Kick-off: electric multirotor cargo drone

Our customer is a start-up that supplies mountain huts and building sites without road access. It wants a heavy-lift electric multirotor that carries 100 kg of freight on short hops. Its first users are waiting, and it expects to change details after the first season. Plan for 60 aircraft a year.

What it has to do:

- Payload 100 kg. Take-off mass with that load at most 250 kg, which is what the flight permit covers.
- Freight up to 800 x 800 x 450 mm, tied down and kept dry.
- At least 9 minutes of loaded hover, with a fifth of the charge left at the end.
- Peak lift at least 1.5 times the take-off weight, for gusts and climbs.
- The turning rotors stay inside a 5 m circle, the size of the cleared landing places.
- Two people take it apart with hand tools. The largest piece must pass a van doorway 1.3 m wide and 1.3 m high.
- Batteries are changed in the field without tools, by one person, so none may weigh more than 15 kg. They must suit the customer's chargers: 108 V nominal, 126 V full.
- The pilot can cut the rotors from outside their reach, and somebody working on the aircraft can lock them out. Radio and positioning stay live in both cases.
- It works in rain and from -15 to +35 °C, and stands outdoors between flights.

Parts and labour should stay under EUR 40,000 per aircraft at this rate. The customer won't pay for tooling that the first design change would scrap. Repairs should be possible in an ordinary metal workshop.

Processes and suppliers are open. Please come back with a layout, the load cases behind it, and a plain list of what is still unproven.

---

**What the air has to carry**

I start from a budget of 105 kg empty. The pieces I end up with add to about 120 kg, and the cables to 7 kg, so I size everything for 227 kg at take-off. Over four rotors that is 227 x 9.81 / 4 = 557 N each in hover. The structure has to take 1,000 N upward at every motor.

**Four rotors or eight**

Eight rotors, two on each arm, could survive a dead motor. They also double the motors, controllers and propellers, which are among the dearest things aboard. The cost aim decides for four, and I accept that losing one ends the flight. The falling aircraft could kill, so it needs a self-firing parachute rated for 250 kg that cuts the drives as it fires, and routes clear of people because low down it can't open in time. It must weigh well under the 250 - 227 = 23 kg left, all of which would shorten the hover to 10.4 x (227 / 250)^1.5 = 9.0 minutes, and the hover has to be worked out again with its real mass.

The motors stand 1,420 mm from the centre and turn 1,550 mm propellers. The swept circle is 2 x (1,420 + 775) = 4,390 mm. The blade tips pass 175 mm from the cargo box.

**An open cube with tripod arms**

A moulded carbon body would be lighter, but it needs moulds that a design change scraps. I choose welded 6061-T6 tube, which a metal workshop can also repair. Four 30 x 2 mm posts stand 1,000 mm apart, joined by two rings and stiffened by a V of braces in each face.

A plain cantilever arm fails at its root. With two 40 x 25 x 1.5 mm tubes, 1,000 N at 828 mm from the weld gives about 205 MPa, and welded 6061 keeps roughly 110 MPa. So each arm gets a strut at 40 degrees below its two level tubes. The strut then pulls with 1,000 x 890 / 591 = 1,506 N, only 8 MPa in a 40 x 1.5 mm tube. Each level tube is pressed with about 620 N.

That thrust enters the top ring 100 mm from its corners and bends them with 52 N m. In 22 x 4 mm tube this is 59 MPa. A 2 mm wall would see 90 MPa, too close to the weld's limit for a part that vibrates. Still to be worked out before release are the fatigue of these welds, which hover loads to 33 MPa, and the bottom ring, where the strut pulls.

**Freight above, batteries below**

The V braces close the faces, so the freight comes in from above. Batteries on top would have to be lifted over the rim, and the freight threaded between the braces. I put the batteries on a deck at the bottom, where they slide out beside the front post, and the box on a cradle above them.

The box is folded 5052 sheet on welded beams, 940 mm square and 600 mm high. Its M8 lashing eyes screw into the same bushes that hold the box down, so strap loads reach the cradle without relying on the thin floor. Eight ramped cam locks draw the lid onto a foam gasket and squeeze it by up to 2 mm of its 6 mm.

**Turning the propeller without a gearbox**

Hover asks 44 N m at 1,830 rpm. A reducer would allow a smaller motor but adds gears, oil and another thing to fail. A direct-drive outrunner with a 137 x 46 mm stator gives 48 N m steadily and 75 N m at peak. At 0.33 N m per ampere, hover takes 133 A from a controller good for 150 A, and the peak takes 227 A of its 300 A. At 250 kg hover would ask 44 x 250 / 227 = 48.5 N m, so a parachute near 23 kg needs a larger motor.

Thrust follows torque: 557 x 75 / 44 = 949 N. I count on 930 N, which makes 4 x 930 / 2,227 = 1.67 times the weight.

An angular-contact bearing takes the lift and a deep-groove bearing above it most of the side load. The bell's cap is also a fan that draws air past the winding.

**Packs that one person can lift**

Hover needs 4 x 44 N m x 192 rad/s = 34 kW at the shafts, about 370 A from the batteries. Four packs of 20 Ah give 80 x 0.8 / 370 h = 10.4 minutes. Two larger packs would weigh about 22 kg each and break the 15 kg limit; four weigh about 11 kg each.

A pack slides under a hook at its rear and is held by one thumb screw in front. The inner packs have to come out before the outer ones.

**Current, cables and two stops**

The pack leads meet on busbars in a sealed box, where one contactor passes the current on to the drives. Its coil is in series with a stop receiver, worked from the pilot's own stop transmitter, and with a button on the box. Either cuts all four drives. The flight electronics are fed from ahead of the contactor and stay live.

Heavy leads are 16 mm2 silicone, held under the deck by printed combs. Three phase leads per motor run inside the strut, with a clamp under the motor so that the winding doesn't carry them.

**Made without tooling**

At 60 a year I keep to sawn and notched tube, laser-cut and folded sheet, and turned and milled fittings. Welding pulls the frame, so lug bores, motor seats and bolt holes are finished afterwards. The awkward shapes, such as combs, clamps and the power box, are printed in nylon powder. Stators, magnets, bearings, propellers, controllers and cell modules are bought.

**Putting it together and taking it apart**

The frame is welded first. The deck drops in from above with its controllers, then come the power box and leads, the arms with their motors, the cradle and the box. Propellers and packs go on last.

For the van, three fitted bolts and one plug release an arm with its strut and motor. What remains is 1,084 mm wide across the lugs and 1,116 mm high over the antennas.

**Verdict on each target**

- Payload 100 kg: to be tested, with the lift below.
- Take-off mass 250 kg: open. The parts sum is 227 kg without the parachute, which must add well under 23 kg.
- Freight size: met. The opening is 898 mm square, with 549 mm under the lid's ribs. Four eyes tie the freight down; keeping it dry is to be tested.
- Hover 9 minutes: to be tested; 10.4 by calculation, without cold packs or thin air. Hover and lift must be worked out with both, once the customer names its highest site.
- Peak lift 1.5: to be tested; 1.67 by calculation.
- 5 m circle: met, 4.39 m.
- Van doorway: met, 1,084 x 1,116 mm. Hand tools suffice, but what two people must lift isn't worked out.
- Battery change and mass: met, no tools and about 11 kg.
- Charger voltage: met, 30 cells x 3.6 V = 108 V nominal and 30 x 4.2 V = 126 V full.
- Stops: to be tested on the finished aircraft. Anyone can twist the button free, so the lockout stays open until it has a key.
- Rain, temperature and standing outdoors: to be tested. Cell, motor and controller temperatures are hand sums.
- EUR 40,000: not costed. Four rotors, welded tube, folded sheet and the absence of moulds serve it.

These weak spots stay open. The frame's natural frequencies are not tuned away from the rotors; they have to be calculated, and a ground vibration run comes before the first flight. The feet are rigid and only their 10 mm pads give, so it must land softly; the sink speed it stands needs a sum. The controllers have no fuses of their own and rely on those in the packs. A fault in one can draw 4 x 160 = 640 A through its 16 mm2 lead without blowing them, and set it alight. Each needs a fuse at the drive busbar, whose rating and breaking capacity against all four packs have to be worked out. A little rain stays in the gap round the lid and should be wiped off before opening; if the customer minds, the lid must overlap the rim.

Missing from the model that follows, and all three hold up its release:

- Parachute, with its cut-off for the drives; the verdicts on mass, hover and lift leave it out.
- Controller fuses.
- Stop button that only a key releases.

design.py (build123d, millimetres) builds the pieces and their assembly, and ends with product, the parts list, where each made piece names the folder of its shop programs. Its other words: bodies: what moves as one, the first standing still; joins: how the copies of a body hold; joints: a tree, each at 0 in the pose drawn; holds_by: the pair that keeps a setting, or hand, or load; cables: drawn only; order: each copy with the way it comes from, and how far; show: about six seconds of the product at work; comes_out: pulls right out; in_place: wound, tied or threaded where it sits; carries: the load of its use; yearly: how many are made in a year; spec: the ratings, loads, sizes and flows of such a product; drives: what moves each axis; tools: tool points with their payload; balances: it walks, flies, swims or balances. Part 1 of 4:

FILE: design.py
"""Heavy-lift cargo quadcopter: welded tube frame, four tripod arms, direct-drive rotors, 100 kg cargo box."""

import math

from build123d import *


# ---------------------------------------------------------------- frame
HALF = 500  # from the middle to each face of the frame
POST_R = HALF * math.sqrt(2)
POST_D, POST_WALL = 30, 2
LOW_Z, LOW_D, LOW_WALL = 158, 20, 2  # bottom ring
TOP_Z, TOP_D, TOP_WALL = 930, 22, 4  # top ring: the arms bend it most at its welded corners
POST_TOP, POST_SLOT, POST_SLOT_Z = TOP_Z - 6.5, (62, 14), 886
SLIP = 0.2  # play of a tube in a fitting that is welded to it
LEAD = 0.5  # lead-in chamfer
FOOT_D, FOOT_H, FOOT_FLOOR, FOOT_PAD_D, FOOT_PAD_T = 44, 30, 2, 42, 10  # the pad is microcellular polyurethane, and gives half its height in a landing
PAD_DRAIN_D = 8  # under the foot's drain
POST_FOOT = FOOT_PAD_T + FOOT_FLOOR
COLLAR_D, COLLAR_H, COLLAR_EDGE = 38, 24, 1.5
STAY_D, STAY_WALL, STAY_Z, STAY_ANGLE, STAY_BEND = 20, 1.5, FOOT_PAD_T + 13, 28, 80
STAY_HEEL, STAY_END = 624, 356  # radii at which the stay turns up, and ends
WEB_T, WEB_TOP, WEB_TIP = 2, 145, 440
WEB_WINDOW, WEB_WINDOW_AT = (64, 28), (608, 78)
KNEE_D, KNEE_WALL, KNEE_LEG = 16, 1.5, 100
KNEE_L, KNEE_EARS = KNEE_LEG * math.sqrt(2), (12, 5.5)  # ears: from the axis of the tube that it meets to its own end
BRACE_D, BRACE_WALL, BRACE_FOOT, BRACE_LEAN, BRACE_EAR = 20, 1.5, 85, 26.5, 5
BRACE_L = (TOP_Z - LOW_Z) / math.cos(math.radians(BRACE_LEAN))
LOW_EAR = 16
RAIL, RAIL_WALL, RAIL_CORNER, RAIL_OUT, RAIL_TOP, BOX_TUBE_R = 25, 2, 3, 492, 488, 2
RAIL_Z = RAIL_TOP - RAIL / 2
RAIL_CROSSING = BRACE_FOOT + (RAIL_Z - LOW_Z) * math.tan(math.radians(BRACE_LEAN))
RAIL_BUSH_D, RAIL_BUSH_AT = 14, 28  # tapped M6 for the cradle
TAB_T, TAB_Z, TAB_ROOT, TAB_EYE, TAB_NOSE, TAB_HOLE = 4, 472, 44, 36, 13, 8
SLEEVE_D, SLEEVE_END_D, SLEEVE_LAND, SLEEVE_IN, SLEEVE_OUT, LOW_SLEEVE_L = 30, 25, 12, 30, 46, 26
LUG_T, LUG_R, LUG_REACH, BUSH_D, BUSH_PRESS, PIN_D = 10, 12, 30, 14, 0.04, 10
BEARER, BEARER_WALL, BEARER_R, BEARER_EAR, BEARER_BOLTS = 20, 1.5, 373, 4, (-212, -82, 82, 212)
CRUSH_D, CRUSH_HOLE = 8, 8.2  # sleeves in the bearers take the pull of the deck bolts
PACK_BEARER_Y, PACK_BEARER_W = 150, 40  # two bearers under the packs
DECK_Z, DECK_T, DECK_HALF = LOW_Z + BEARER / 2, 1.5, 440
DECK_TOP = DECK_Z + DECK_T
DECK_LIP, DECK_LIP_SPAN = 25, (200, 398)
GUSSET_T, GUSSET_EDGE, GUSSET_IN = 3, 492.8, 404
GUSSET_SCREW, GUSSET_SLOT, GUSSET_SLOT_R = 591, (70, 16), 642
DECK_TAB = [(GUSSET_EDGE, 104), (GUSSET_EDGE, 194), (412, 194), (412, 140)]
DECK_TAB_SCREW, DECK_TAB_HOLE, DECK_TAB_HOLE_D = (424, 165), (464, 145), 24
MAST_D, MAST_H, MAST_AT, MAST_EAR, MAST_TAP = 16, 166, 300, 7, 14  # masts behind the box lift the antennas to the level of its lid

# ---------------------------------------------------------------- arms
MOTOR_R = 1420  # from the middle to each rotor axis
PIN_OUT, PIN_ALONG = HALF + LUG_REACH, 400  # root pins of the level tubes
ARM_W, ARM_H, ARM_WALL, ARM_CORNER, ARM_L, ARM_SPLAY = 25, 40, 1.5, 3, 900, 21.5
FORK_W, FORK_GAP, FORK_R, FORK_THROAT = 24.8, LUG_T + 0.6, 11, 14
ARM_FORK_THROAT, ARM_FORK_SHOULDER, ARM_FORK_END, ARM_FORK_LIP, PLUG_L = 15.5, 27, 67, 1, 12
ARM_FORK_POCKET, ARM_FORK_POCKET_R, ARM_FORK_DEPTH = (17, 32), 5.5, 46
NODE_T, NODE_NOSE, NODE_TAIL, NODE_LIP, NODE_WALL, NODE_FILLET, NODE_CORNER = 8, 47, 62, 1.5, 4, 6.5, 5
NODE_NOTCH, NODE_NOTCH_AT, NODE_RECESS = 38, 49, 2.5  # way for the phase leads; seat for the motor's pilot
NODE_Z = TOP_Z + ARM_H / 2
PHASE_X, PHASE_SPREAD = -60, 11  # where the phase leads rise into the motor
PHASE_CLAMP, PHASE_CLAMP_SCREWS = (-67, -48, 33, 10), [(-54, 27), (-54, -27)]  # back, front, half width, height
STRUT_D, STRUT_WALL, STRUT_ANGLE, STRUT_PINS = 40, 1.5, 40, 1150
STRUT_FORK_D, STRUT_FORK_NECK, STRUT_FORK_SHOULDER, STRUT_FORK_END = 42, 34, 27, 80
STRUT_FORK_BORE, STRUT_FORK_FLOOR = 32, 33
STRUT_WINDOW, STRUT_WINDOW_AT, STRUT_WINDOW_R, LINER_T = (23, 40), 55, 5.5, 1.2  # the phase leads enter here
TIP_PIN = (PIN_OUT + STRUT_PINS * math.cos(math.radians(STRUT_ANGLE)) - MOTOR_R, LOW_Z + STRUT_PINS * math.sin(math.radians(STRUT_ANGLE)) - NODE_Z)

# ---------------------------------------------------------------- motor: heights from its seat
MOTOR_D, MOTOR_H = 151.5, 106
MOTOR_PCD, MOTOR_TAP, PILOT_D, PILOT_H = 70, 17, 54, 2
NECK_D, NECK_H, DISH_ROOT_D, DISH_D, DISH_RIM, DISH_TOP = 92, 13, 104, 146, 25, 27
DISH_VENTS, DISH_VENT_R, DISH_RIB, VENT_CORNER = 8, (53, 70), 4, 4.5
LEDGE_D, TOWER_D, TOWER_TOP, TOWER_BORE = 102, 96, 82, 41
TOWER_POCKETS, TOWER_POCKET_R, TOWER_RIB, TOWER_POCKET_DEPTH, TOWER_POCKET_CORNER = 6, (27.5, 44), 6, 54, 6.5
AIR_WAY_D, AIR_WAY_Z, AIR_WAY_ANGLES = 6, 31, (-12, 12)  # cooling air enters each pocket of the tower here, and water leaves it
BEARING_BORE, BEARING_D, BEARING_W, BEARING_RING, LOW_BEARING_Z = 25, 47, 12, 32, 14  # 7005 below, 6005 above
TOP_BEARING_Z, JOURNAL_D = TOWER_TOP - BEARING_W, BEARING_BORE + 0.01  # journal ground to m5
BEARING_PRESS, BEARING_GLUE = 0.02, 0.02  # the lower seat is N7; the upper ring is bonded, so that frost leaves it its clearance
KEY, KEY_L, KEY_DEPTH, KEY_Z = 5, 25, 3, 60  # DIN 6885 A
STATOR_D, STATOR_Z, STATOR_H, STATOR_SLOTS, STATOR_BACK_D = 137, 35, 46, 36, 108
TOOTH_W, TOOTH_TIP, TOOTH_TIP_W, COIL_R, COIL_W, END_TURN = 5, 1.5, 9.5, (54.5, 66.5), 9.2, 6
POLES, AIR_GAP, MAGNET_W, CAGE_H = 42, 0.6, 9, 2
YOKE_BORE, YOKE_LIP_D, YOKE_Z, YOKE_TOP, YOKE_EDGE = 145, 142, 28.5, 92, 2
CAP_PRESS, CAP_SPIGOT_Z, CAP_RECESS_D, CAP_WEB_Z, CAP_EDGE_Z, CAP_CROWN_Z, CAP_EDGE_R, BOSS_D = 0.08, 85, 138, 92, 101, 103, 6, 68
YOKE_PINS, YOKE_PIN_D, YOKE_PIN_L, YOKE_PIN_Z = 4, 3, 6, (CAP_SPIGOT_Z + YOKE_TOP) / 2  # they carry the torque when frost shrinks the cap
FAN_VANES, FAN_EYE, FAN_VANE, FAN_ROOF = 12, 38, 8, 98  # a centrifugal fan: the air leaves through the band between the yoke and the cap's roof
SHAFT_END, SHAFT_TOP, SHAFT_BORE, SHAFT_BORE_DEPTH, SHAFT_SHOULDER_D = 3, 146, 16, 72, 31
SHAFT_PITCH, SHAFT_RELIEF, SHAFT_RELIEF_D = 1.5, (13, 16), 22.8  # M25 x 1.5
FLANGE_D, FLANGE_Z, FLANGE_TOP, SPIGOT_D, SPIGOT_PLAY, PROP_PCD = 64, 87, 95, 15, 0.03, 50
CAP_SCREW_Z, CAP_SCREW_BORE = 100, 10
SPACER_D, LOCK_NUT_D, LOCK_NUT_H, LOCK_NUT_SLOT = 30, 38, 7, (5, 2)  # KM5
TAB_WASHER_D, TAB_WASHER_T, TAB_WASHER_TABS, TAB_WASHER_TONGUE = 42, 1.25, 13, (5, 2)  # MB5
SHAFT_SLOT_W, SHAFT_SLOT_DEPTH, SHAFT_SLOT_END = 6, 2.5, 18  # takes the washer's tongue
HUB_D, HUB_H, CLAMP_D, CLAMP_T = 78, 28, 66, 5
BLADE = [  # radius, chord, thickness, pitch angle, rise
    (24, 56, 25, 0, 0), (50, 58, 25, 2, 0), (85, 70, 23, 11, 1), (130, 100, 19, 20, 2), (195, 124, 15, 22, 3), (285, 126, 12.5, 19, 4),
    (400, 111, 10, 14, 5), (530, 89, 7.5, 10.5, 7), (650, 66, 5.5, 8.5, 9), (735, 47, 3.5, 7.5, 11), (775, 26, 2, 7, 12),
]
BLADE_ANGLES = (47, 10, 0, -46)

# ---------------------------------------------------------------- cradle and cargo box
CRADLE_R, CRADLE_L, CRADLE_WALL, SEAT_T, SEAT_OUT, SEAT_IN, SEAT_WIDE, SEAT_NARROW = 373, 564, 1.5, 6, 503, 418, 118, 42
BOX_FOOT, BOX_PAD_D, BOX_PAD_T = 440, 40, 10
BOX_HALF, BOX_H, BOX_Z, WALL_T, WALL_LAP = 470, 600, RAIL_TOP + SEAT_T + BOX_PAD_T, 0.8, 20
BOX_IN, BOX_TOP = BOX_HALF - WALL_T, BOX_Z + BOX_H
THIN_BEND = 1  # inside radius in sheet to 1 mm
FLOOR_T, FLOOR_LIP_HALF, BEAM_W, BEAM_H, BEAM_WALL, BEAM_CORNER, BOX_BUSH_D = 1, 447, 40, 30, 2, 3, 18
BEAM_END = BOX_IN - FLOOR_T - 1.2
FLOOR_RIB_AT, FLOOR_RIB_SPAN = (160, 305), (BEAM_W / 2, BEAM_END)  # two ribs under each quarter of the floor
EYE_D, EYE_L, EYE_COLLAR, EYE_COLLAR_H, EYE_RING, EYE_H = 8, 13, 20, 6, (20, 36), 36  # DIN 580 M8: the cargo is strapped to four of them
LID_HALF, LID_LIP, LID_LIP_ANGLE, LID_RIB_L, LID_RIB_AT = 466, 10.8, 115, 860, 160  # the lid lies inside the rim; its lips lean in and guide it there
PULL, PULL_FLANGE, PULL_WALL, PULL_LEDGE, PULL_OUT = (40, 96, 20), (5, 1), 1.5, 12, 330  # two flush grips between the lid's ribs
ANGLE, ANGLE_T, LEDGE_H = 20, 1.5, 15  # the ledge's upright leg doubles the rim
LEDGE_SPAN = (ANGLE - BOX_IN, BOX_IN - 1.2)
GASKET_W, GASKET_T, GASKET_OUT = 12, 6, BOX_IN - ANGLE_T  # soft closed-cell EPDM, ASTM D1056 2A1; the lid's lip squeezes it by a third
LOCK_D, LOCK_FLAT, LOCK_L, LOCK_HEAD, LOCK_HEAD_H, LOCK_PLUG, LOCK_AF, LOCK_NUT = 19, 16, 16, 23, 2.5, 13, 22, 3
LOCK_CAM, LOCK_CAM_W, LOCK_CAM_T, LOCK_GRIP, LOCK_DOOR, LOCK_OUT = 35, 16, 2, 16.2, 2, 431
CAM_FLAT, CAM_RAMP, CAM_RAMP_FROM = 8, (8, 2.5), 14  # the cam's ramps draw the lid down on its gasket
LOCK_PLATE, LOCK_PLATE_T = (56, 70), LOCK_DOOR - WALL_T  # doubles the lid under each lock
LOCK_PITCH = 520  # two locks on each side hold the lid's corners on the gasket
LEDGE_Z = BOX_TOP - LEDGE_H
LID_Z = LEDGE_Z + LOCK_GRIP

# ---------------------------------------------------------------- packs: 30 x 4 cells 21700, 108 V, 20 Ah each
PACK_X, PACK_W, PACK_H = (-204, -68, 68, 204), 110, 261
PACK_L, PACK_GATE = 560, 80  # its length; how far beside the front post it slides out
PACK_PITCH = PACK_X[1] - PACK_X[0]
TRAY_T, TRAY_W, TRAY_H, TRAY_SPAN, MAT_T, MAT_W, MAT_HOLES = 1, 250, 12, (-344, 301), 3, 245, {4: 9, 5: 11}  # one tray carries two packs
TRAY_WINDOW_W, TRAY_WINDOWS = 76, ((-222, 90), (0, 250), (222, 90))  # middle and length of each
TRAY_TOP = DECK_TOP + TRAY_T
PACK_Z = TRAY_TOP + MAT_T
PACK_BASE_T, PACK_BASE_LIP, PACK_BASE_LIP_L = 1.5, 22, 510
TONGUE_W, TONGUE_ROOT, TONGUE_RISE, TONGUE_ANGLE = 44, 282, 7, 25  # the ski at the rear of the base
HOOK_SPAN, HOOK_W, HOOK_H, HOOK_MOUTH, HOOK_BOLT = (283, 301), 92, 19, (8, 4), (38, 293)  # mouth: how much wider and higher than the tongue
FRONT_TAB_W, FRONT_TAB_END, PACK_FOOT_SCREW = 32, -318, (-34, -306)
RETAINER_D, RETAINER_H, RETAINER_HOLE, KNOB_D, KNOB_H, KNOB_SHANK = 13, 14, 9, 22, 10, 27  # the captive thumb screw
HANDLE_Z, HANDLE_PITCH, HANDLE_D, HANDLE_REACH = 90, 120, 10, 40
STRAP_PITCH, STRAP_W, STRAP_T, STRAP_RISE, STRAP_END = 180, 22, 2.5, 12, 11
STRAP_PLATE, STRAP_PLATE_T, STRAP_PLATE_CORNER = (PACK_W - 2 * THIN_BEND, 30), 3, 2  # under each end of the strap, inside the cover
PACK_WALL_H, PACK_LAP, COVER_H = 182, 15, 96
PACK_SCREW_Y, PACK_SCREW_Z = 200, (14, 173)
SEAM_RIVETS, SEAM_IN, RIVET_HOLE = 3, 8, 3.3  # blind rivets in the front lap carry the handle's pull into the right side
BLIND_RIVET_D, BLIND_RIVET_GRIP, BLIND_RIVET_BULB, BLIND_RIVET_MANDREL = 3.2, 2 * WALL_T, 4.6, 2  # as it is set
BLIND_RIVET_HEAD, BLIND_RIVET_RIM, BLIND_RIVET_CROWN, BLIND_RIVET_SINK = 6.7, 0.45, 1.3, 0
CELL_D, CELL_L, CELL_GRID, CELL_PITCH, CELL_AT, LINK_T = 21.2, 71, (20, 6), (23.5, 28), (-20, 86.5), 0.5  # air passes between the rows
HOLDER_T, HOLDER_FRONT, HOLDER_END, MODULE_TOP, ROOF_T, ROOF_VENT = 4.5, -258, (86, 10), 181, 10, (40, 14, 230)
PACK_FAN, PACK_FAN_T, PACK_FAN_SCREWS, PACK_FAN_BORE, PACK_FAN_HUB, PACK_FAN_Z = 80, 25, 71.5, 76, 35, 120  # draws the air out at the rear
PACK_FAN_Y = PACK_L / 2 - WALL_T - PACK_FAN_T
LOUVRE_W, LOUVRE_PITCH, INLET_Y, INLET_SLOTS, INLET_L, INLET_Z = 5, 8, -236, 7, 58, (58, 124)  # slots too narrow for a finger
BMS, BMS_Y, FUSE, FUSE_Y, EAR_L, EAR_T = (70, 150, 14), -20, (26, 60, 14), -170, 12, 3
HOOD, HOOD_X, HOOD_Z, HOOD_SPIGOT, HOOD_SCREWS = (26, 46, 42), 30, 199, (24, 19, 3), (6.5, 206)  # the black block from which the pack's leads hang
HOOD_GROMMET, GROMMET_GRIP = (22, 20, 3), 0.2  # under the hood; its holes are this much smaller than the leads
LEAD_Y, LEAD_Z, LEAD_PITCH = -315, 229, (10, 18)  # the orange pair: at the hood, at the plug
LEAD_D, DATA_D, DATA_BACK, BEND = 8.5, 3, 6, 3.15  # silicone lead of 16 mm2; signal lead; radius of a bend in diameters
PACK_PLUG, PLUG_NOSE, PLUG_PIN, PLUG_GRIP = (36, 22, 10), (32, 18, 18), 8, 0.02
SOCKET_BODY, SOCKET_FLANGE, SOCKET_SCREWS, SOCKET_TOP = (38, 24, 44), (20, 52, 8), 40, PACK_Z - 0.5  # under the deck; the packs slide over it

# ---------------------------------------------------------------- electrics on the deck
ESC, ESC_X, ESC_EDGE, ESC_SCREWS, ESC_BLOCK, ESC_BLOCK_Y, ESC_LEAD_PITCH = (68, 130, 65), (443, 513), 5, (48, 110), (38, 14, 5), 18, 13
ESC_FINS, ESC_FIN_PITCH, ESC_FIN_GAP, ESC_FAN, ESC_FAN_Z = 6, 6.7, 4.5, 38, 41  # air goes in at the rear
ESC_OUTLET, ESC_OUTLET_Y = (38, 30), -47  # and leaves down through the deck
ESC_BASE, ESC_BASE_T, ESC_BASE_SLOT = (150, 136, 40), 2, (30, 8, 42, 24)  # slot: length, width, from the middle, height
ESC_MID, ESC_Z = sum(ESC_X) / 2, DECK_TOP + ESC_BASE_T
PHASE_PITCH = 11
ROOT_OUT, ROOT_FLANGE, ROOT_BODY, ROOT_SCREWS, ROOT_PLUG, ROOT_LEAD_Z = 416, (24, 68, 3), (16, 40, 10), 56, (38, 42, 24), 19
POWER, POWER_Y, POWER_WALL, POWER_CORNER, POWER_LID_T, POWER_BOSS = (330, 146, 110), 375, 3, 8, 2, (11, 20)  # behind the packs
POWER_RIM, SEAL, SEAL_IN, SEAL_GROOVE = (8, 5), 3, 3.5, (3.6, 2)  # a sponge cord in the rim is squeezed by a third
LEAD_HOLE, DECK_LEAD_HOLE, PLINTH = 16, 19, 15  # a lug passes the hole before its slit grommet goes in
POWER_SCREWS, POWER_FIXINGS = [(POWER[0] - 24, POWER[1] - 24), (180, POWER[1] - 24)], (300, 52)
POWER_TOP = DECK_TOP + POWER[2]
BAR_W, BAR_T, BAR_Z, BAR_POST_D, LUG_OFFSET, LUG_DROP = 20, 6, 58, 13, 17, 20
PACK_PAIRS, DRIVE_PAIRS, PAIR = (-48, -24, 24, 48), (-133, -109, 109, 133), 12  # x of each pair of heavy leads; its minus is on the left
BARS = {  # y, x of its ends, posts, lugs and fuses, the side on which the lugs' barrels hang
    "minus": (335, (-148, 136), (-88, 88), [x - PAIR / 2 for x in PACK_PAIRS + DRIVE_PAIRS], (), -1),
    "pack": (373, (-68, 124), (-60, 116), [x + PAIR / 2 for x in PACK_PAIRS], (70, 85, 100), -1),
    "drive": (411, (-136, 148), (-65, 65), [x + PAIR / 2 for x in DRIVE_PAIRS], (45,), 1),
}
TAP_FUSE_D, TAP_FUSE_SPAN, TAP_FUSE_OFFSET = 14, (-30, 10), 19  # holders that protect the thin leads where they leave the bars
CONTACTOR_D, CONTACTOR_FLANGE, CONTACTOR_SCREWS, CONTACTOR_STUD = 56, (88, 18, 5), 74, 15
CONTACTOR_Y = (BARS["pack"][0] + BARS["drive"][0]) / 2
CONVERTER, CONVERTER_X, PRECHARGE, PRECHARGE_X, UNIT_SCREWS = (44, 70, 16), (-131, -83), (34, 70, 16), -36, 54
INTERLOCK, INTERLOCK_X, INTERLOCK_HOLES = (88, 68), 44, (80, 60)
STOP_NECK, STOP_TABS, STOP_AT, FEED_AT, FEED_PAIR = 9.5, (8.8, 13.3), (136, 18), (112, -10), 8  # stop button and feed grommet in the lid
BOARD_T, BOARD_CORNER, BOARD_HOLE, STANDOFF_D, STANDOFF_L = 1.6, 3, 3.2, 4.2, 12
BUFFER_D, BUFFER_H, BUFFER_PLATE, BUFFERS = 15, 15, 1.5, (110, 104)
AVIONICS, AVIONICS_WALL, AVIONICS_CORNER, AVIONICS_BEVEL, AVIONICS_LID_T = (160, 126, 34), 3, 6, 10, 1.5
AVIONICS_GASKET, BREATHER, BREATHER_HOLE = (1.5, 1), (14, 0.4), 5  # the gasket free and squeezed; a membrane lets the barometer breathe
AVIONICS_Z = POWER_TOP + POWER_LID_T + BUFFER_H
AVIONICS_SCREWS = (AVIONICS[0] - 10, AVIONICS[1] - 10)
FLIGHT, FLIGHT_Y, FLIGHT_HOLES = (110, 60), -14, (102, 52)
PORT_X, PORT_Z, PORT_HOLE, PORT_BORE, PORT_LEADS, FEED_D, DECK_PORT = 32, 16, 20, 15, 6.4, 4, (32, 490)  # grommets of the signal leads
RADIO, RADIO_AT, RADIO_SCREWS, WHIP_D, WHIP_L = (60, 36, 20), (85, 480), 44, 10, 90  # on the deck behind the power box, with their whips below it
SMA_D, SMA_PITCH, SMA_L, SMA_GRIP = 6.35, 0.706, 8, 4  # SMA, 1/4-36 UNS
GNSS_D, GNSS_H, GNSS_STUD, JAM_NUT = 50, 16, 16, (13, 4)
SPLITTER, SPLITTER_AT, RADAR, RADAR_AT = (24, 76, 14), (0, -235), (60, 76, 18), (PACK_PITCH, -40)  # under the deck
COMB_T, COMB_EAR, COMB_HALF, COMB_Z, COMB_MOUTH = 12, 4, 61, 132, 0.8  # a lead snaps in through a mouth of this share of its diameter
HIGH_Z, LOW_LEAD_Z, HIGH_SLOTS, LOW_SLOTS = 138, 125, (-36, -25, -14), (14, 25, 36, 47)  # the controllers' leads cross on two levels
SIGNAL_Z = LOW_LEAD_Z + (LEAD_D + DATA_D) / 2
TIE_W, TIE_T, TIE_HEAD, POST_TIE_Z, RING_TIE_AT, POST_LEAD_ANGLE = 3.6, 1.2, (4.6, 6.4, 6.2), (390, 610, 830), (-240, -55, 130, 320), 68  # antenna leads

VENT_D, VENT_AT = 3, 60  # lets the air out of a tube as it is welded shut, and drains it
VENTS = {
    "Post": ((0, POST_D / 2, FOOT_PAD_T + FOOT_H + 7), (0, -1, 0)), "Knee brace": ((KNEE_D / 2, 0, VENT_AT), (-1, 0, 0)), "V brace": ((0, BRACE_D / 2, VENT_AT), (0, -1, 0)),
    "Bottom ring tube": ((HALF / 2, 0, -LOW_D / 2), (0, 0, 1)), "Top ring tube": ((0, 0, -TOP_D / 2), (0, 0, 1)), "Cargo rail": ((0, 0, -RAIL / 2), (0, 0, 1)),
    "Arm tube": ((ARM_L / 2, 0, -ARM_H / 2), (0, 0, 1)),
    # rain that enters a post's slot or a strut's windows leaves at the lowest point
    "Foot": ((0, 0, 0), (0, 0, 1)), "Strut fork": ((-STRUT_FORK_D / 2, 0, STRUT_FORK_FLOOR + VENT_D), (1, 0, 0)),
}
CLEAR = {3: 3.4, 4: 4.5, 5: 5.5, 6: 6.6, 8: 9}  # clearance holes
PITCH = {3: 0.5, 4: 0.7, 5: 0.8, 6: 1, 8: 1.25}
TAPPING_PILOT, CLINCH_HOLE = 3.3, 8.7

UP = (Align.CENTER, Align.CENTER, Align.MIN)
DOWN = (Align.CENTER, Align.CENTER, Align.MAX)
CUT = Mode.SUBTRACT
BOTH = (1, -1)


def sin(degrees):
    return math.sin(math.radians(degrees))


def cos(degrees):
    return math.cos(math.radians(degrees))


def turned(point, degrees):
    return (point[0] * cos(degrees) - point[1] * sin(degrees), point[0] * sin(degrees) + point[1] * cos(degrees))


def grid(size):
    return [(i * size[0] / 2, j * size[1] / 2) for i in BOTH for j in BOTH]


def ring(pcd, count, start=0):
    return [turned((pcd / 2, 0), start + 360 * k / count) for k in range(count)]


def mirrored(values):
    return [s * v for v in values for s in BOTH]


# ---------------------------------------------------------------- sketches and features that several pieces share
def outline(points, plane=Plane.XY):
    """A polygon; a third number rounds that corner."""
    with BuildSketch(plane) as sketch:
        with BuildLine():
            Polyline(*[p[:2] for p in points], close=True)
        make_face()
        for p in points:
            if len(p) > 2:
                fillet(sketch.vertices().sort_by_distance(Vector(*p[:2]))[0], p[2])
    return sketch.sketch


def spin(profile):
    """Revolves (radius, height) points about Z."""
    revolve(outline(profile, Plane.XZ), Axis.Z)


def bush_profile(bore, d, length, edge=LEAD, z=0, mouth=LEAD):
    a, b = bore / 2, d / 2
    return [(a + mouth, z), (b - edge, z), (b, z + edge), (b, z + length - edge), (b - edge, z + length), (a + mouth, z + length), (a, z + length - mouth),
            (a, z + mouth)]


def slug_profile(d, length, edge=LEAD):
    return [(0, 0), (d / 2 - edge, 0), (d / 2, edge), (d / 2, length - edge), (d / 2 - edge, length), (0, length)]


def round_tube(d, wall, plane=Plane.XY):
    with BuildSketch(plane) as section:
        Circle(d / 2)
        Circle(d / 2 - wall, mode=CUT)
    return section.sketch


def box_tube(w, h, wall, r, plane=Plane.YZ):
    with BuildSketch(plane) as section:
        RectangleRounded(w, h, r)
        RectangleRounded(w - 2 * wall, h - 2 * wall, r - wall, mode=CUT)
    return section.sketch


def saw_off(at, outward):
    split(bisect_by=Plane(at, z_dir=outward), keep=Keep.BOTTOM)


def bore(at, along, d, length=100):
    """A round cut centred on a point: a notch for a tube, or a cross hole."""
    with Locations(Plane(at, z_dir=along)):
        Cylinder(d / 2, length, mode=CUT)


def vent(name):
    bore(*VENTS[name], VENT_D, 12)


def holes(points, d):
    with Locations(*points):
        Cylinder(d / 2, 400, mode=CUT)


def lip(edge, outward, upward, length, height, t, r, angle=90):
    """A flange bent up from a sheet: edge is the middle of the line where its underside begins to curve."""
    out, up = Vector(outward), Vector(upward)
    outer, inner = [(radius * sin(angle), r + t - radius * cos(angle)) for radius in (r + t, r)]
    leg = turned(((height - outer[1]) / sin(angle), 0), angle)
    with BuildSketch(Plane(edge, x_dir=out, z_dir=out.cross(up))) as section:
        with BuildLine():
            RadiusArc((0, 0), outer, -(r + t))
            Polyline(outer, *[(x + leg[0], y + leg[1]) for x, y in (outer, inner)], inner)
            RadiusArc(inner, (0, t), r)
            Line((0, t), (0, 0))
        make_face()
    extrude(section.sketch, length / 2, both=True)


def windows(radii, count, rib, corner, plane=Plane.XY):
    """Openings between spokes of even width; a spoke lies on x."""
    with BuildSketch(plane) as sketch:
        Circle(radii[1])
        Circle(radii[0], mode=CUT)
        with PolarLocations(sum(radii) / 2, count):
            Rectangle(radii[1] - radii[0] + 4, rib, mode=CUT)
        fillet(sketch.vertices(), corner)
    return sketch.sketch


def tangent(point, centre, r, side):
    """Where a line from the point touches the circle."""
    away = (point[0] - centre[0], point[1] - centre[1])
    angle = math.degrees(math.atan2(away[1], away[0]) + side * math.acos(r / math.hypot(*away)))
    return (centre[0] + r * cos(angle), centre[1] + r * sin(angle))


# ---------------------------------------------------------------- frame
def make_post():
    with BuildPart() as post:
        extrude(round_tube(POST_D, POST_WALL, Plane.XY.offset(POST_FOOT)), POST_TOP - POST_FOOT)
        for angle in (135, 225):  # saddles for the mitred corner of the top ring
            bore((*turned((POST_D / 2, 0), angle), TOP_Z), (cos(angle), sin(angle), 0), TOP_D, POST_D)
        with BuildSketch(Plane.YZ):
            with Locations((0, POST_SLOT_Z)):
                SlotOverall(*POST_SLOT, rotation=90)
        extrude(amount=POST_D, mode=CUT)
        vent("Post")
    return post.part


def collar_profile():
    return bush_profile(POST_D + SLIP, COLLAR_D, COLLAR_H, COLLAR_EDGE)


def make_post_collar():
    with BuildPart() as collar:
        spin(collar_profile())
    return collar.part


def foot_profile():
    a, b = (POST_D + SLIP) / 2, FOOT_D / 2
    return [(0, 0), (b - 1, 0), (b, 1), (b, FOOT_H - COLLAR_EDGE), (b - COLLAR_EDGE, FOOT_H), (a + LEAD, FOOT_H), (a, FOOT_H - LEAD), (a, FOOT_FLOOR), (0, FOOT_FLOOR)]


def make_foot():
    with BuildPart() as foot:
        spin(foot_profile())
        bore((-FOOT_D / 2, 0, STAY_Z - FOOT_PAD_T), (1, 0, 0), STAY_D + SLIP, FOOT_D)
        vent("Foot")
    return foot.part


def make_foot_pad():
    with BuildPart() as pad:
        Cylinder(FOOT_PAD_D / 2, FOOT_PAD_T, align=UP)
        holes([(0, 0)], PAD_DRAIN_D)
    return pad.part


def stay_corners():
    top = DECK_Z - BEARER - STAY_D / 2
    knee = STAY_HEEL - (top - STAY_Z) * cos(STAY_ANGLE) / sin(STAY_ANGLE)
    return [(POST_R - POST_D / 2, STAY_Z), (STAY_HEEL, STAY_Z), (knee, top), (STAY_END, top)]


def make_foot_stay():
    corners = stay_corners()
    with BuildPart() as stay:
        with BuildLine(Plane.XZ) as path:
            FilletPolyline(*corners, radius=STAY_BEND)
        sweep(round_tube(STAY_D, STAY_WALL, Plane((corners[0][0], 0, STAY_Z), z_dir=(1, 0, 0))), path.line)
    return stay.part


def make_foot_web():
    post, foot, sole, step = POST_R - POST_D / 2, POST_R - FOOT_D / 2 - 1, STAY_Z + STAY_D / 2, FOOT_PAD_T + FOOT_H + 1
    heel = STAY_HEEL + STAY_D / 2 * sin(STAY_ANGLE / 2) / cos(STAY_ANGLE / 2)
    tip = sole + (heel - WEB_TIP) * sin(STAY_ANGLE) / cos(STAY_ANGLE)
    with BuildPart() as web:
        extrude(outline([(post, WEB_TOP), (WEB_TIP, WEB_TOP, 3), (WEB_TIP, tip), (heel, sole, STAY_BEND - STAY_D / 2), (foot, sole), (foot, step), (post, step)]), WEB_T,
                dir=(0, 0, 1))
        with BuildSketch():
            with Locations(WEB_WINDOW_AT):
                SlotOverall(*WEB_WINDOW, rotation=-STAY_ANGLE)
        extrude(amount=WEB_T, mode=CUT)
    return web.part


def make_knee_brace():
    with BuildPart() as knee:
        extrude(round_tube(KNEE_D, KNEE_WALL), KNEE_L)
        saw_off((0, 0, KNEE_EARS[0] / cos(45)), (0, 1, -1))
        saw_off((0, 0, KNEE_L - KNEE_EARS[1] / cos(45)), (0, 1, 1))
        bore((0, 0, 0), (0, 1, 1), POST_D)
        bore((0, 0, KNEE_L), (0, 1, -1), LOW_D)
        vent("Knee brace")
    return knee.part


def make_v_brace():
    along, ear = (0, cos(BRACE_LEAN), sin(BRACE_LEAN)), BRACE_EAR / cos(BRACE_LEAN)
    with BuildPart() as brace:
        extrude(round_tube(BRACE_D, BRACE_WALL), BRACE_L)
        saw_off((0, 0, ear), (0, along[2], -along[1]))
        saw_off((0, 0, BRACE_L - ear), (0, -along[2], along[1]))
        bore((0, 0, 0), along, LOW_D)
        bore((0, 0, BRACE_L), along, TOP_D)
        vent("V brace")
    return brace.part


def make_bottom_ring_tube():
    with BuildPart() as tube:
        extrude(round_tube(LOW_D, LOW_WALL, Plane.YZ), HALF - LOW_EAR, both=True)
        holes([(s * HALF, 0) for s in BOTH], COLLAR_D)
        vent("Bottom ring tube")
    return tube.part


def make_top_ring_tube():
    with BuildPart() as tube:
        extrude(round_tube(TOP_D, TOP_WALL, Plane.YZ), HALF + TOP_D, both=True)
        for s in BOTH:
            saw_off((s * HALF, 0, 0), (s, 1, 0))
        vent("Top ring tube")
    return tube.part


def make_cargo_rail():
    with BuildPart() as rail:
        extrude(box_tube(RAIL, RAIL, RAIL_WALL, RAIL_CORNER), HALF + RAIL, both=True)
        for s in BOTH:
            saw_off((s * RAIL_OUT, 0, 0), (s, 1, 0))
            bore((s * HALF, RAIL_OUT - HALF, 0), (0, 0, 1), POST_D)
            bore((s * RAIL_CROSSING, RAIL_OUT - HALF, 0), (s * sin(BRACE_LEAN), 0, cos(BRACE_LEAN)), BRACE_D + SLIP)
        holes([(s * RAIL_BUSH_AT, 0) for s in BOTH], RAIL_BUSH_D)
        vent("Cargo rail")
    return rail.part


def rail_bush_profile():
    return slug_profile(RAIL_BUSH_D - SLIP / 2, RAIL)


def make_rail_bush():
    with BuildPart() as bush:
        spin(rail_bush_profile())
        holes([(0, 0)], 6)
    return bush.part


def make_lashing_tab():
    root = (POST_D / 2, TAB_ROOT / 2)
    x, y = tangent(root, (TAB_EYE, 0), TAB_NOSE, -1)
    with BuildPart() as tab:
        with BuildSketch():
            with BuildLine():
                Polyline((x, y), root, (root[0], -root[1]), (x, -y))
                ThreePointArc((x, -y), (TAB_EYE + TAB_NOSE, 0), (x, y))
            make_face()
        extrude(amount=TAB_T, dir=(0, 0, 1))
        holes([(TAB_EYE, 0)], TAB_HOLE)
    return tab.part


def top_sleeve_profile():
    a, b, c = (TOP_D + SLIP) / 2, SLEEVE_END_D / 2, SLEEVE_D / 2
    return [(a + 0.3, -SLEEVE_IN), (b, -SLEEVE_IN), (c, -SLEEVE_LAND), (c, SLEEVE_LAND), (b, SLEEVE_OUT), (a + 0.3, SLEEVE_OUT), (a, SLEEVE_OUT - 0.3),
            (a, 0.3 - SLEEVE_IN)]


def make_top_sleeve():
    with BuildPart() as sleeve:
        spin(top_sleeve_profile())
    return sleeve.part


def bottom_sleeve_profile():
    return bush_profile(LOW_D + SLIP, SLEEVE_D, LOW_SLEEVE_L, 2, -LOW_SLEEVE_L / 2)


def make_bottom_sleeve():
    with BuildPart() as sleeve:
        spin(bottom_sleeve_profile())
    return sleeve.part


def make_frame_lug():
    with BuildPart() as lug:
        with BuildSketch():
            Rectangle(LUG_REACH, 2 * LUG_R, align=(Align.MIN, Align.CENTER))
            with Locations((LUG_REACH, 0)):
                Circle(LUG_R)
            Circle(SLEEVE_D / 2, mode=CUT)
        extrude(amount=LUG_T)
        holes([(LUG_REACH, 0)], BUSH_D)
    return lug.part


def lug_bush_profile():
    return bush_profile(PIN_D, BUSH_D + BUSH_PRESS, LUG_T, z=-LUG_T / 2, mouth=0.3)


def make_lug_bush():
    with BuildPart() as bush:
        spin(lug_bush_profile())
    return bush.part


def bearer_holes(places):
    with Locations(*[(x, 0) for x in places]):
        Cylinder(CLEAR[5] / 2, BEARER, align=UP, mode=CUT)
        Cylinder(CRUSH_HOLE / 2, BEARER, align=DOWN, mode=CUT)


def make_deck_bearer():
    reach = POST_R - BEARER_R
    with BuildPart() as bearer:
        extrude(box_tube(BEARER, BEARER, BEARER_WALL, BOX_TUBE_R), reach + BEARER, both=True)
        for s in BOTH:
            saw_off((s * (reach - BEARER_EAR / cos(45)), 0, 0), (s, -1, 0))
            bore((s * reach, 0, 0), (s, 1, 0), LOW_D)
        bearer_holes(BEARER_BOLTS)
    return bearer.part


def make_pack_bearer():
    with BuildPart() as bearer:
        extrude(box_tube(PACK_BEARER_W, BEARER, BEARER_WALL, BOX_TUBE_R), BEARER_R - BEARER / 2, both=True)
        bearer_holes(PACK_X)
    return bearer.part


def make_bearer_sleeve():
    with BuildPart() as sleeve:
        spin(bush_profile(5.3, CRUSH_D, BEARER - BEARER_WALL, 0.3, mouth=0.2))
    return sleeve.part


def make_deck_tab():
    with BuildPart() as tab:
        extrude(outline([*DECK_TAB[:2], *[(*p, 5) for p in DECK_TAB[2:]]]), GUSSET_T, dir=(0, 0, 1))
        holes([DECK_TAB_HOLE], DECK_TAB_HOLE_D)
        holes([DECK_TAB_SCREW], CLEAR[5])
    return tab.part


def make_corner_gusset():
    corners = [turned(p, -45) for p in ((GUSSET_IN, GUSSET_IN), (GUSSET_EDGE, GUSSET_IN), (GUSSET_EDGE, GUSSET_EDGE), (GUSSET_IN, GUSSET_EDGE))]
    with BuildPart() as gusset:
        extrude(outline([(*corners[0], 10), *corners[1:]]), GUSSET_T, dir=(0, 0, 1))
        holes([(POST_R, 0)], COLLAR_D + 12)
        holes([(GUSSET_SCREW, 0)], CLEAR[5])
        with BuildSketch():
            with Locations((GUSSET_SLOT_R, 0)):
                SlotOverall(*GUSSET_SLOT, rotation=90)
        extrude(amount=GUSSET_T, mode=CUT)
    return gusset.part


def mast_profile():
    r, thread_end = MAST_D / 2, MAST_H - MAST_TAP
    return [(0, MAST_EAR), (r, MAST_EAR), (r, MAST_H - LEAD), (r - LEAD, MAST_H), (4, MAST_H), (4, thread_end), (3.4, thread_end), (3.4, thread_end - 5),
            (0, thread_end - 7)]


def make_antenna_mast():
    with BuildPart() as mast:
        spin(mast_profile())
        bore((0, 0, 0), (0, 1, 0), TOP_D)
    return mast.part


def esc_holes():
    """Screws, lead blocks and air outlets of one pair of controllers, about its middle."""
    middles = [x - ESC_MID for x in ESC_X]
    return [(m + x, y) for m in middles for x, y in grid(ESC_SCREWS)], [(m, s * ESC_BLOCK_Y) for m in middles for s in BOTH], [(m, ESC_OUTLET_Y) for m in middles]


def esc_openings():
    screws, blocks, outlets = esc_holes()
    with BuildSketch() as openings:
        with Locations(*screws):
            Circle(CLEAR[4] / 2)
        with Locations(*blocks):
            RectangleRounded(ESC_BLOCK[0] + 2, ESC_BLOCK[1] + 2, 4)
        with Locations(*outlets):
            RectangleRounded(*ESC_OUTLET, 3)
    return openings.sketch


def bay_openings():
    """Windows under two neighbouring packs, and the way for their sockets."""
    with BuildSketch() as openings:
        for x in mirrored([PACK_PITCH / 2]):
            for y, length in TRAY_WINDOWS:
                with Locations((x, y)):
                    RectangleRounded(TRAY_WINDOW_W, length, 10)
            with Locations((x + HOOD_X, LEAD_Y)):
                RectangleRounded(PACK_PLUG[0] + 1, PACK_PLUG[1] + 1, 4.5)
    return openings.sketch


def per_pack(points, places=PACK_X):
    return [(x + dx, y) for x in places for dx, y in points]


LUG_BARRELS = [(x, y + side * LUG_OFFSET) for y, _, _, lugs, _, side in BARS.values() for x in lugs]
DECK_BOLTS = [turned((BEARER_R, y), 90 * k) for k in range(4) for y in BEARER_BOLTS]
POWER_BOLTS = [p for p in DECK_BOLTS if p[1] > PACK_L / 2 and abs(p[0]) < POWER[0] / 2]
SIDE_BOLTS = [p for p in DECK_BOLTS if abs(p[1]) < PACK_BEARER_Y]
DECK_SCREWS = [turned((DECK_TAB_SCREW[0], s * DECK_TAB_SCREW[1]), 90 * k - 45) for k in range(4) for s in BOTH] + ring(2 * GUSSET_SCREW, 4)
POWER_FEET = [(x, POWER_Y + y) for x, y in grid(POWER_FIXINGS)]
TRAY_HOLES, HOOK_HOLES = [(0, s * PACK_BEARER_Y) for s in BOTH], [(s * HOOK_BOLT[0], HOOK_BOLT[1]) for s in BOTH]
SOCKET_HOLES = [(HOOD_X, LEAD_Y + s * SOCKET_SCREWS / 2) for s in BOTH]
TRAY_BOLTS, HOOK_BOLTS, FOOT_SCREWS, SOCKET_FIXINGS = [per_pack(points) for points in (TRAY_HOLES, HOOK_HOLES, [PACK_FOOT_SCREW], SOCKET_HOLES)]
ESC_FIXINGS = [(s * ESC_MID + x, y) for s in BOTH for x, y in esc_holes()[0]]
ROOT_FIXINGS = [turned((ROOT_OUT, s * ROOT_SCREWS / 2), 90 * k - 45) for k in range(4) for s in BOTH]
SPLITTER_SCREWS, RADAR_SCREWS = [[(x, y + s * UNIT_SCREWS / 2) for s in BOTH] for x, y in (SPLITTER_AT, RADAR_AT)]
RADIO_SPOTS, DECK_PORTS = [[(s * x, y) for s in BOTH] for x, y in (RADIO_AT, DECK_PORT)]
RADIO_FIXINGS = [(x + s * RADIO_SCREWS / 2, y) for x, y in RADIO_SPOTS for s in BOTH]


def deck_openings():
    with BuildSketch() as openings:
        for points, d in ((DECK_BOLTS + DECK_SCREWS + TRAY_BOLTS + HOOK_BOLTS + POWER_FEET, CLEAR[5]),
                          (ROOT_FIXINGS + SOCKET_FIXINGS + SPLITTER_SCREWS + RADAR_SCREWS + RADIO_FIXINGS, CLEAR[4]),
                          (FOOT_SCREWS, CLINCH_HOLE), (LUG_BARRELS, DECK_LEAD_HOLE), (DECK_PORTS, PORT_HOLE), (RADIO_SPOTS, WHIP_D + 2)):
            with Locations(*points):
                Circle(d / 2)
        for sketch, x in ((esc_openings(), ESC_MID), (bay_openings(), PACK_PITCH)):
            with Locations((x, 0), (-x, 0)):
                add(sketch)
        with PolarLocations(ROOT_OUT, 4, 45):
            RectangleRounded(ROOT_BODY[0] + 1, ROOT_BODY[1] + 1, 3)
    return openings.sketch


def make_deck():
    flat = DECK_HALF - 2 * DECK_T
    with BuildPart() as deck:
        with BuildSketch():
            RectangleRounded(2 * flat, 2 * flat, 12, rotation=45)
        extrude(amount=DECK_T)
        extrude(deck_openings(), DECK_T, mode=CUT)
        for angle in range(45, 360, 90):
            for s in BOTH:
                lip((*turned((flat, s * sum(DECK_LIP_SPAN) / 2), angle), DECK_T), (cos(angle), sin(angle), 0), (0, 0, -1), DECK_LIP_SPAN[1] - DECK_LIP_SPAN[0], DECK_LIP,
                    DECK_T, DECK_T)
    return deck.part


# ---------------------------------------------------------------- arms
def make_arm_tube():
    with BuildPart() as tube:
        extrude(box_tube(ARM_W, ARM_H, ARM_WALL, ARM_CORNER), ARM_L)
        vent("Arm tube")
    return tube.part


def arm_fork_plan():
    """Seen from above, with the tube along x: the cheeks stand square to the frame, so that both root pins lie in one line."""
    side, cheek, gap = ARM_W / 2 + ARM_FORK_LIP, FORK_W / 2, FORK_GAP / 2
    fork = [(12, cheek), (-FORK_R, cheek), (-FORK_R, gap), (ARM_FORK_THROAT, gap, 4.5), (ARM_FORK_THROAT, -gap, 4.5), (-FORK_R, -gap), (-FORK_R, -cheek),
            (12, -cheek, 4.5)]
    return [(ARM_FORK_SHOULDER, side), *[(*turned(p, ARM_SPLAY), *p[2:]) for p in fork], (ARM_FORK_SHOULDER, -side)]


def arm_fork_sections():
    """Width, height and corner radius of its sleeve, plug and pocket."""
    inner = 2 * ARM_WALL + SLIP
    return (ARM_W + 2 * ARM_FORK_LIP, ARM_H + 2 * ARM_FORK_LIP, ARM_CORNER + ARM_FORK_LIP), (ARM_W - inner, ARM_H - inner, ARM_CORNER), (*ARM_FORK_POCKET,
        ARM_FORK_POCKET_R)

def make_arm_fork():
    sleeve, plug, pocket = arm_fork_sections()
    across = Plane((0, 0, 0), x_dir=(cos(ARM_SPLAY), sin(ARM_SPLAY), 0), z_dir=(-sin(ARM_SPLAY), cos(ARM_SPLAY), 0))
    with BuildPart() as fork:
        extrude(outline(arm_fork_plan()), FORK_R, both=True)
        with BuildSketch(across):  # round nose about the pin
            Rectangle(2 * FORK_R, 3 * FORK_R, align=(Align.MAX, Align.CENTER))
            Circle(FORK_R, mode=CUT)
            Circle(PIN_D / 2)
        extrude(amount=FORK_W, both=True, mode=CUT)
        with BuildSketch(Plane.YZ.offset(ARM_FORK_SHOULDER)):
            RectangleRounded(*sleeve)
        extrude(amount=ARM_FORK_END - ARM_FORK_SHOULDER)
        with BuildSketch(Plane.YZ.offset(ARM_FORK_END)):
            RectangleRounded(*plug)
        extrude(amount=PLUG_L)
        chamfer(fork.faces().sort_by(Axis.X)[-1].edges(), LEAD)
        with BuildSketch(Plane.YZ.offset(ARM_FORK_END + PLUG_L)):
            RectangleRounded(*pocket)
        extrude(amount=-ARM_FORK_DEPTH, mode=CUT)
    return fork.part


def on_arm(along, across):
    """A point of the left level tube's plan, from the rotor axis."""
    x, y = turned((along, across), -ARM_SPLAY)
    return (PIN_OUT - MOTOR_R + x, PIN_ALONG + y)


def beside_arm(x, across):
    return (x, on_arm(0, across)[1] - (x - on_arm(0, across)[0]) * sin(ARM_SPLAY) / cos(ARM_SPLAY))


def symmetric(half):
    return half + [(p[0], -p[1], *p[2:]) for p in half[::-1]]


def node_plate():
    edge = ARM_W / 2 + NODE_LIP
    return symmetric([(*beside_arm(NODE_NOSE, edge), NODE_CORNER), (*beside_arm(-NODE_TAIL, edge), NODE_CORNER), (-NODE_TAIL, NODE_NOTCH / 2),
                      (-NODE_NOTCH_AT, NODE_NOTCH / 2, NODE_FILLET)])


def node_wall():
    """The wall that closes the tip and both tubes."""
    butt, edge = ARM_FORK_END + ARM_L, ARM_W / 2
    return symmetric([(*beside_arm(NODE_NOSE, edge), NODE_CORNER), on_arm(butt, edge), on_arm(butt, -edge - 2), on_arm(butt + NODE_WALL, -edge - 2),
                      (*on_arm(butt + NODE_WALL, edge - NODE_WALL), NODE_FILLET), (*beside_arm(NODE_NOSE - NODE_WALL, edge - NODE_WALL), NODE_FILLET)])


def make_tip_node():
    with BuildPart() as node:
        extrude(outline(node_plate()), NODE_T, dir=(0, 0, 1))
        extrude(outline(node_wall()), ARM_H, dir=(0, 0, -1))
        holes(ring(MOTOR_PCD, 4, 45), CLEAR[8])
        holes(PHASE_CLAMP_SCREWS, 4)
        with Locations((0, 0, NODE_T)):
            Cylinder(PILOT_D / 2, NODE_RECESS, align=DOWN, mode=CUT)
    return node.part


def make_phase_clamp():
    """Under the node: it squeezes the three leads, so that the winding doesn't carry them."""
    back, front, half, height = PHASE_CLAMP
    with BuildPart() as clamp:
        extrude(outline(symmetric([(front, half, 3), (PHASE_X, half, 3), (back, 2 * PHASE_SPREAD, 3)])), height, dir=(0, 0, -1))
        leads = [(PHASE_X, j * PHASE_SPREAD) for j in (-1, 0, 1)]
        holes(leads, LEAD_D - 0.3)
        with Locations(*leads):
            Box(LEAD_D, COMB_MOUTH * LEAD_D, 3 * height, align=(Align.MAX, Align.CENTER, Align.CENTER), mode=CUT)
        holes(PHASE_CLAMP_SCREWS, CLEAR[4])
    return clamp.part


def make_tip_lug():
    front, back = NODE_NOSE - NODE_WALL, TIP_PIN[0] - LUG_R
    touch = tangent((front, -ARM_H + 6), TIP_PIN, LUG_R, -1)
    with BuildPart() as lug:
        with BuildSketch():
            with BuildLine():
                Polyline(touch, (front, -ARM_H + 6), (front, 0), (back, 0), (back, TIP_PIN[1]))
                RadiusArc((back, TIP_PIN[1]), touch, -LUG_R)
            make_face()
        extrude(amount=LUG_T, dir=(0, 0, 1))
        holes([TIP_PIN], BUSH_D)
    return lug.part


def make_strut():
    with BuildPart() as strut:
        extrude(round_tube(STRUT_D, STRUT_WALL), STRUT_PINS - 2 * STRUT_FORK_END)
    return strut.part


def strut_fork_profile():
    neck, body, plug, hole, end = STRUT_FORK_NECK / 2, STRUT_FORK_D / 2, STRUT_D / 2 - STRUT_WALL - SLIP / 2, STRUT_FORK_BORE / 2, STRUT_FORK_END + PLUG_L
    return [(0, -FORK_R), (neck, -FORK_R), (neck, FORK_THROAT + 1), (body, STRUT_FORK_SHOULDER), (body, STRUT_FORK_END), (plug, STRUT_FORK_END), (plug, end - LEAD),
            (plug - LEAD, end),
            (hole + LEAD, end), (hole, end - LEAD), (hole, STRUT_FORK_FLOOR), (0, STRUT_FORK_FLOOR)]


def strut_window(grow=0):
    with BuildSketch(Plane.YZ) as window:
        with Locations((0, STRUT_WINDOW_AT)):
            RectangleRounded(*[v + 2 * grow for v in STRUT_WINDOW], STRUT_WINDOW_R + grow)
    return window.sketch


def make_strut_fork():
    with BuildPart() as fork:
        spin(strut_fork_profile())
        with BuildSketch(Plane.XY.offset(FORK_THROAT)):  # two cheeks are left
            Rectangle(STRUT_FORK_D, STRUT_FORK_D)
            Rectangle(2 * FORK_R, FORK_W, mode=CUT)
            Rectangle(STRUT_FORK_D, FORK_GAP)
        extrude(amount=-FORK_THROAT - FORK_R, mode=CUT)
        with BuildSketch(Plane.XZ):
            Rectangle(3 * FORK_R, 2 * FORK_R, align=(Align.CENTER, Align.MAX))
            Circle(FORK_R, mode=CUT)
            Circle(PIN_D / 2)
        extrude(amount=FORK_W, both=True, mode=CUT)
        extrude(strut_window(), STRUT_FORK_D, mode=CUT)
        vent("Strut fork")
    return fork.part


def make_window_liner():
    """Keeps the phase leads off the window's edges; its flange follows the fork."""
    outside = STRUT_FORK_D + 2 * LINER_T
    with BuildPart(mode=Mode.PRIVATE) as flange:
        extrude(strut_window(LINER_T), STRUT_FORK_D)
        Cylinder(STRUT_FORK_D / 2, STRUT_FORK_END, align=UP, mode=CUT)
    with BuildPart() as liner:
        extrude(strut_window(-SLIP / 2), STRUT_FORK_D)
        add(flange.part)
        extrude(round_tube(outside, (outside - STRUT_FORK_BORE) / 2), STRUT_FORK_END, mode=Mode.INTERSECT)
        extrude(strut_window(-SLIP / 2 - LINER_T), STRUT_FORK_D, mode=CUT)
    return liner.part


def make_fitted_bolt():
    """Shoulder screw ISO 7379, 10 x 25, M8."""
    with BuildPart() as bolt:
        spin([(0, -13), (3.25, -13), (4, -12.25), (4, -2.8), (3.1, -2.8), (3.1, 0), (4.7, 0), (PIN_D / 2 - 0.01, 0.3), (PIN_D / 2 - 0.01, 25), (8, 25), (8, 31.4),
              (7.4, 32), (0, 32)])
        with BuildSketch(Plane.XY.offset(32)):
            RegularPolygon(2.5, 6, major_radius=False)
        extrude(amount=-4.2, mode=CUT)
    return bolt.part


# ---------------------------------------------------------------- rotor drive
def motor_base_profile():
    seat, upper, waist, tower = (BEARING_D - BEARING_PRESS) / 2, (BEARING_D + BEARING_GLUE) / 2, TOWER_BORE / 2, TOWER_D / 2 - 0.03
    shoulder = LOW_BEARING_Z + BEARING_W
    return [(seat + LEAD, -PILOT_H), (PILOT_D / 2 - 0.05 - LEAD, -PILOT_H), (PILOT_D / 2 - 0.05, LEAD - PILOT_H), (PILOT_D / 2 - 0.05, 0), (NECK_D / 2 - LEAD, 0),
            (NECK_D / 2, LEAD),
            (NECK_D / 2, NECK_H), (DISH_ROOT_D / 2, NECK_H), (DISH_D / 2, DISH_RIM), (DISH_D / 2, DISH_TOP), (LEDGE_D / 2, DISH_TOP), (LEDGE_D / 2, STATOR_Z),
            (tower, STATOR_Z),
            (tower, TOWER_TOP - 1), (tower - 1, TOWER_TOP), (upper + LEAD, TOWER_TOP), (upper, TOWER_TOP - LEAD), (upper, TOP_BEARING_Z), (waist, TOP_BEARING_Z),
            (waist, shoulder), (seat, shoulder), (seat, LEAD - PILOT_H)]


def dish_vents(plane=Plane.XY):
    """Cooling air comes in here; one vent lies on -x for the phase leads."""
    return windows(DISH_VENT_R, DISH_VENTS, DISH_RIB, VENT_CORNER, plane.rotated((0, 0, 180 / DISH_VENTS)))


def tower_pockets(plane=Plane.XY):
    return windows(TOWER_POCKET_R, TOWER_POCKETS, TOWER_RIB, TOWER_POCKET_CORNER, plane)


def radial(d, z, count, start=0):
    """Points evenly spaced round a diameter, each with the direction to the axis."""
    return [((x, y, z), (-2 * x / d, -2 * y / d, 0)) for x, y in ring(d, count, start)]


AIR_WAYS = [way for angle in AIR_WAY_ANGLES for way in radial(LEDGE_D, AIR_WAY_Z, TOWER_POCKETS, 180 / TOWER_POCKETS + angle)]
PIN_HOLES = radial(MOTOR_D, YOKE_PIN_Z, YOKE_PINS)


def make_motor_base():
    with BuildPart() as base:
        spin(motor_base_profile())
        extrude(dish_vents(), DISH_TOP, mode=CUT)
        extrude(tower_pockets(Plane.XY.offset(TOWER_TOP)), -TOWER_POCKET_DEPTH, mode=CUT)
        for way in AIR_WAYS:
            bore(*way, AIR_WAY_D, 20)
        with Locations(*ring(MOTOR_PCD, 4, 45)):
            Cylinder(4, MOTOR_TAP, align=UP, mode=CUT)
            Cylinder(3.4, MOTOR_TAP + 4, align=UP, mode=CUT)
        with BuildSketch(Plane.YZ.offset(TOWER_D / 2 - KEY_DEPTH)):
            with Locations((0, KEY_Z)):
                SlotOverall(KEY_L, KEY, rotation=90)
        extrude(amount=KEY, mode=CUT)
    return base.part


def make_stator_key():
    with BuildPart() as key:
        with BuildSketch():
            SlotOverall(KEY_L, KEY)
        extrude(amount=KEY)
        chamfer(key.edges().group_by(Axis.Z)[0] + key.edges().group_by(Axis.Z)[-1], 0.3)
    return key.part


def make_stator_core():
    with BuildPart() as core:
        with BuildSketch():
            Circle(STATOR_BACK_D / 2)
            with PolarLocations((STATOR_BACK_D + STATOR_D) / 4, STATOR_SLOTS):
                Rectangle((STATOR_D - STATOR_BACK_D) / 2 + 1, TOOTH_W)
            with PolarLocations(STATOR_D / 2, STATOR_SLOTS):
                Rectangle(2 * TOOTH_TIP, TOOTH_TIP_W)
            Circle(STATOR_D / 2, mode=Mode.INTERSECT)
            Circle(TOWER_D / 2, mode=CUT)
            with Locations((TOWER_D / 2, 0)):
                Rectangle(2 * (KEY - KEY_DEPTH + 0.3), KEY + 0.03, mode=CUT)
        extrude(amount=STATOR_H)
    return core.part


def make_stator_winding():
    with BuildPart(mode=Mode.PRIVATE) as coil:
        with BuildSketch(Plane.YZ.offset(COIL_R[0])):
            with Locations((0, STATOR_H / 2)):
                RectangleRounded(COIL_W, STATOR_H + 2 * END_TURN, 4)
                Rectangle(TOOTH_W, STATOR_H, mode=CUT)
        extrude(amount=COIL_R[1] - COIL_R[0])
    with BuildPart() as winding:
        with PolarLocations(0, STATOR_SLOTS):
            add(coil.part)
        extrude(round_tube(sum(COIL_R) + 6, 6, Plane.XY.offset(-END_TURN - 0.5)), 3)  # links between the coils
    return winding.part


def make_magnet_ring():
    inner, outer = STATOR_D / 2 + AIR_GAP, YOKE_BORE / 2 - 0.03
    with BuildPart() as magnets:
        with BuildSketch():
            with PolarLocations(inner, POLES):
                Rectangle(5, MAGNET_W, align=(Align.MIN, Align.CENTER))
            Circle(outer, mode=Mode.INTERSECT)
        extrude(amount=STATOR_H)
        for z in (-CAGE_H, STATOR_H):  # the cage that spaces them
            extrude(round_tube(2 * outer, 2.5, Plane.XY.offset(z)), CAGE_H)
    return magnets.part


def yoke_profile():
    a, b, ledge = YOKE_BORE / 2, MOTOR_D / 2, STATOR_Z - CAGE_H
    return [(YOKE_LIP_D / 2, YOKE_Z), (b - YOKE_EDGE, YOKE_Z), (b, YOKE_Z + 2 * YOKE_EDGE), (b, YOKE_TOP), (a + LEAD, YOKE_TOP), (a, YOKE_TOP - LEAD), (a, ledge),
            (YOKE_LIP_D / 2, ledge)]


def make_rotor_yoke():
    with BuildPart() as yoke:
        spin(yoke_profile())
        for pin in PIN_HOLES:
            bore(*pin, YOKE_PIN_D, 10)
    return yoke.part


def make_yoke_pin():
    """Slotted spring pin ISO 8752, as it sits in its hole."""
    with BuildPart() as pin:
        spin(bush_profile(YOKE_PIN_D - 1.2, YOKE_PIN_D, YOKE_PIN_L, 0.3, mouth=0.1))
        with Locations((YOKE_PIN_D / 2, 0)):
            Box(YOKE_PIN_D, 0.36, YOKE_PIN_L, align=UP, mode=CUT)
    return pin.part


def cap_profile():
    hole, spigot, recess = SPIGOT_D / 2, (YOKE_BORE + CAP_PRESS) / 2, FLANGE_D / 2 + 0.5
    return [(hole + LEAD, FLANGE_TOP), (recess, FLANGE_TOP), (recess, CAP_WEB_Z), (CAP_RECESS_D / 2, CAP_WEB_Z), (CAP_RECESS_D / 2, CAP_SPIGOT_Z),
            (spigot - LEAD, CAP_SPIGOT_Z),
            (spigot, CAP_SPIGOT_Z + LEAD), (spigot, YOKE_TOP), (MOTOR_D / 2, YOKE_TOP), (MOTOR_D / 2, CAP_EDGE_Z, CAP_EDGE_R), (BOSS_D / 2, CAP_CROWN_Z),
            (BOSS_D / 2, MOTOR_H - LEAD),
            (BOSS_D / 2 - LEAD, MOTOR_H), (hole, MOTOR_H), (hole, FLANGE_TOP + LEAD)]
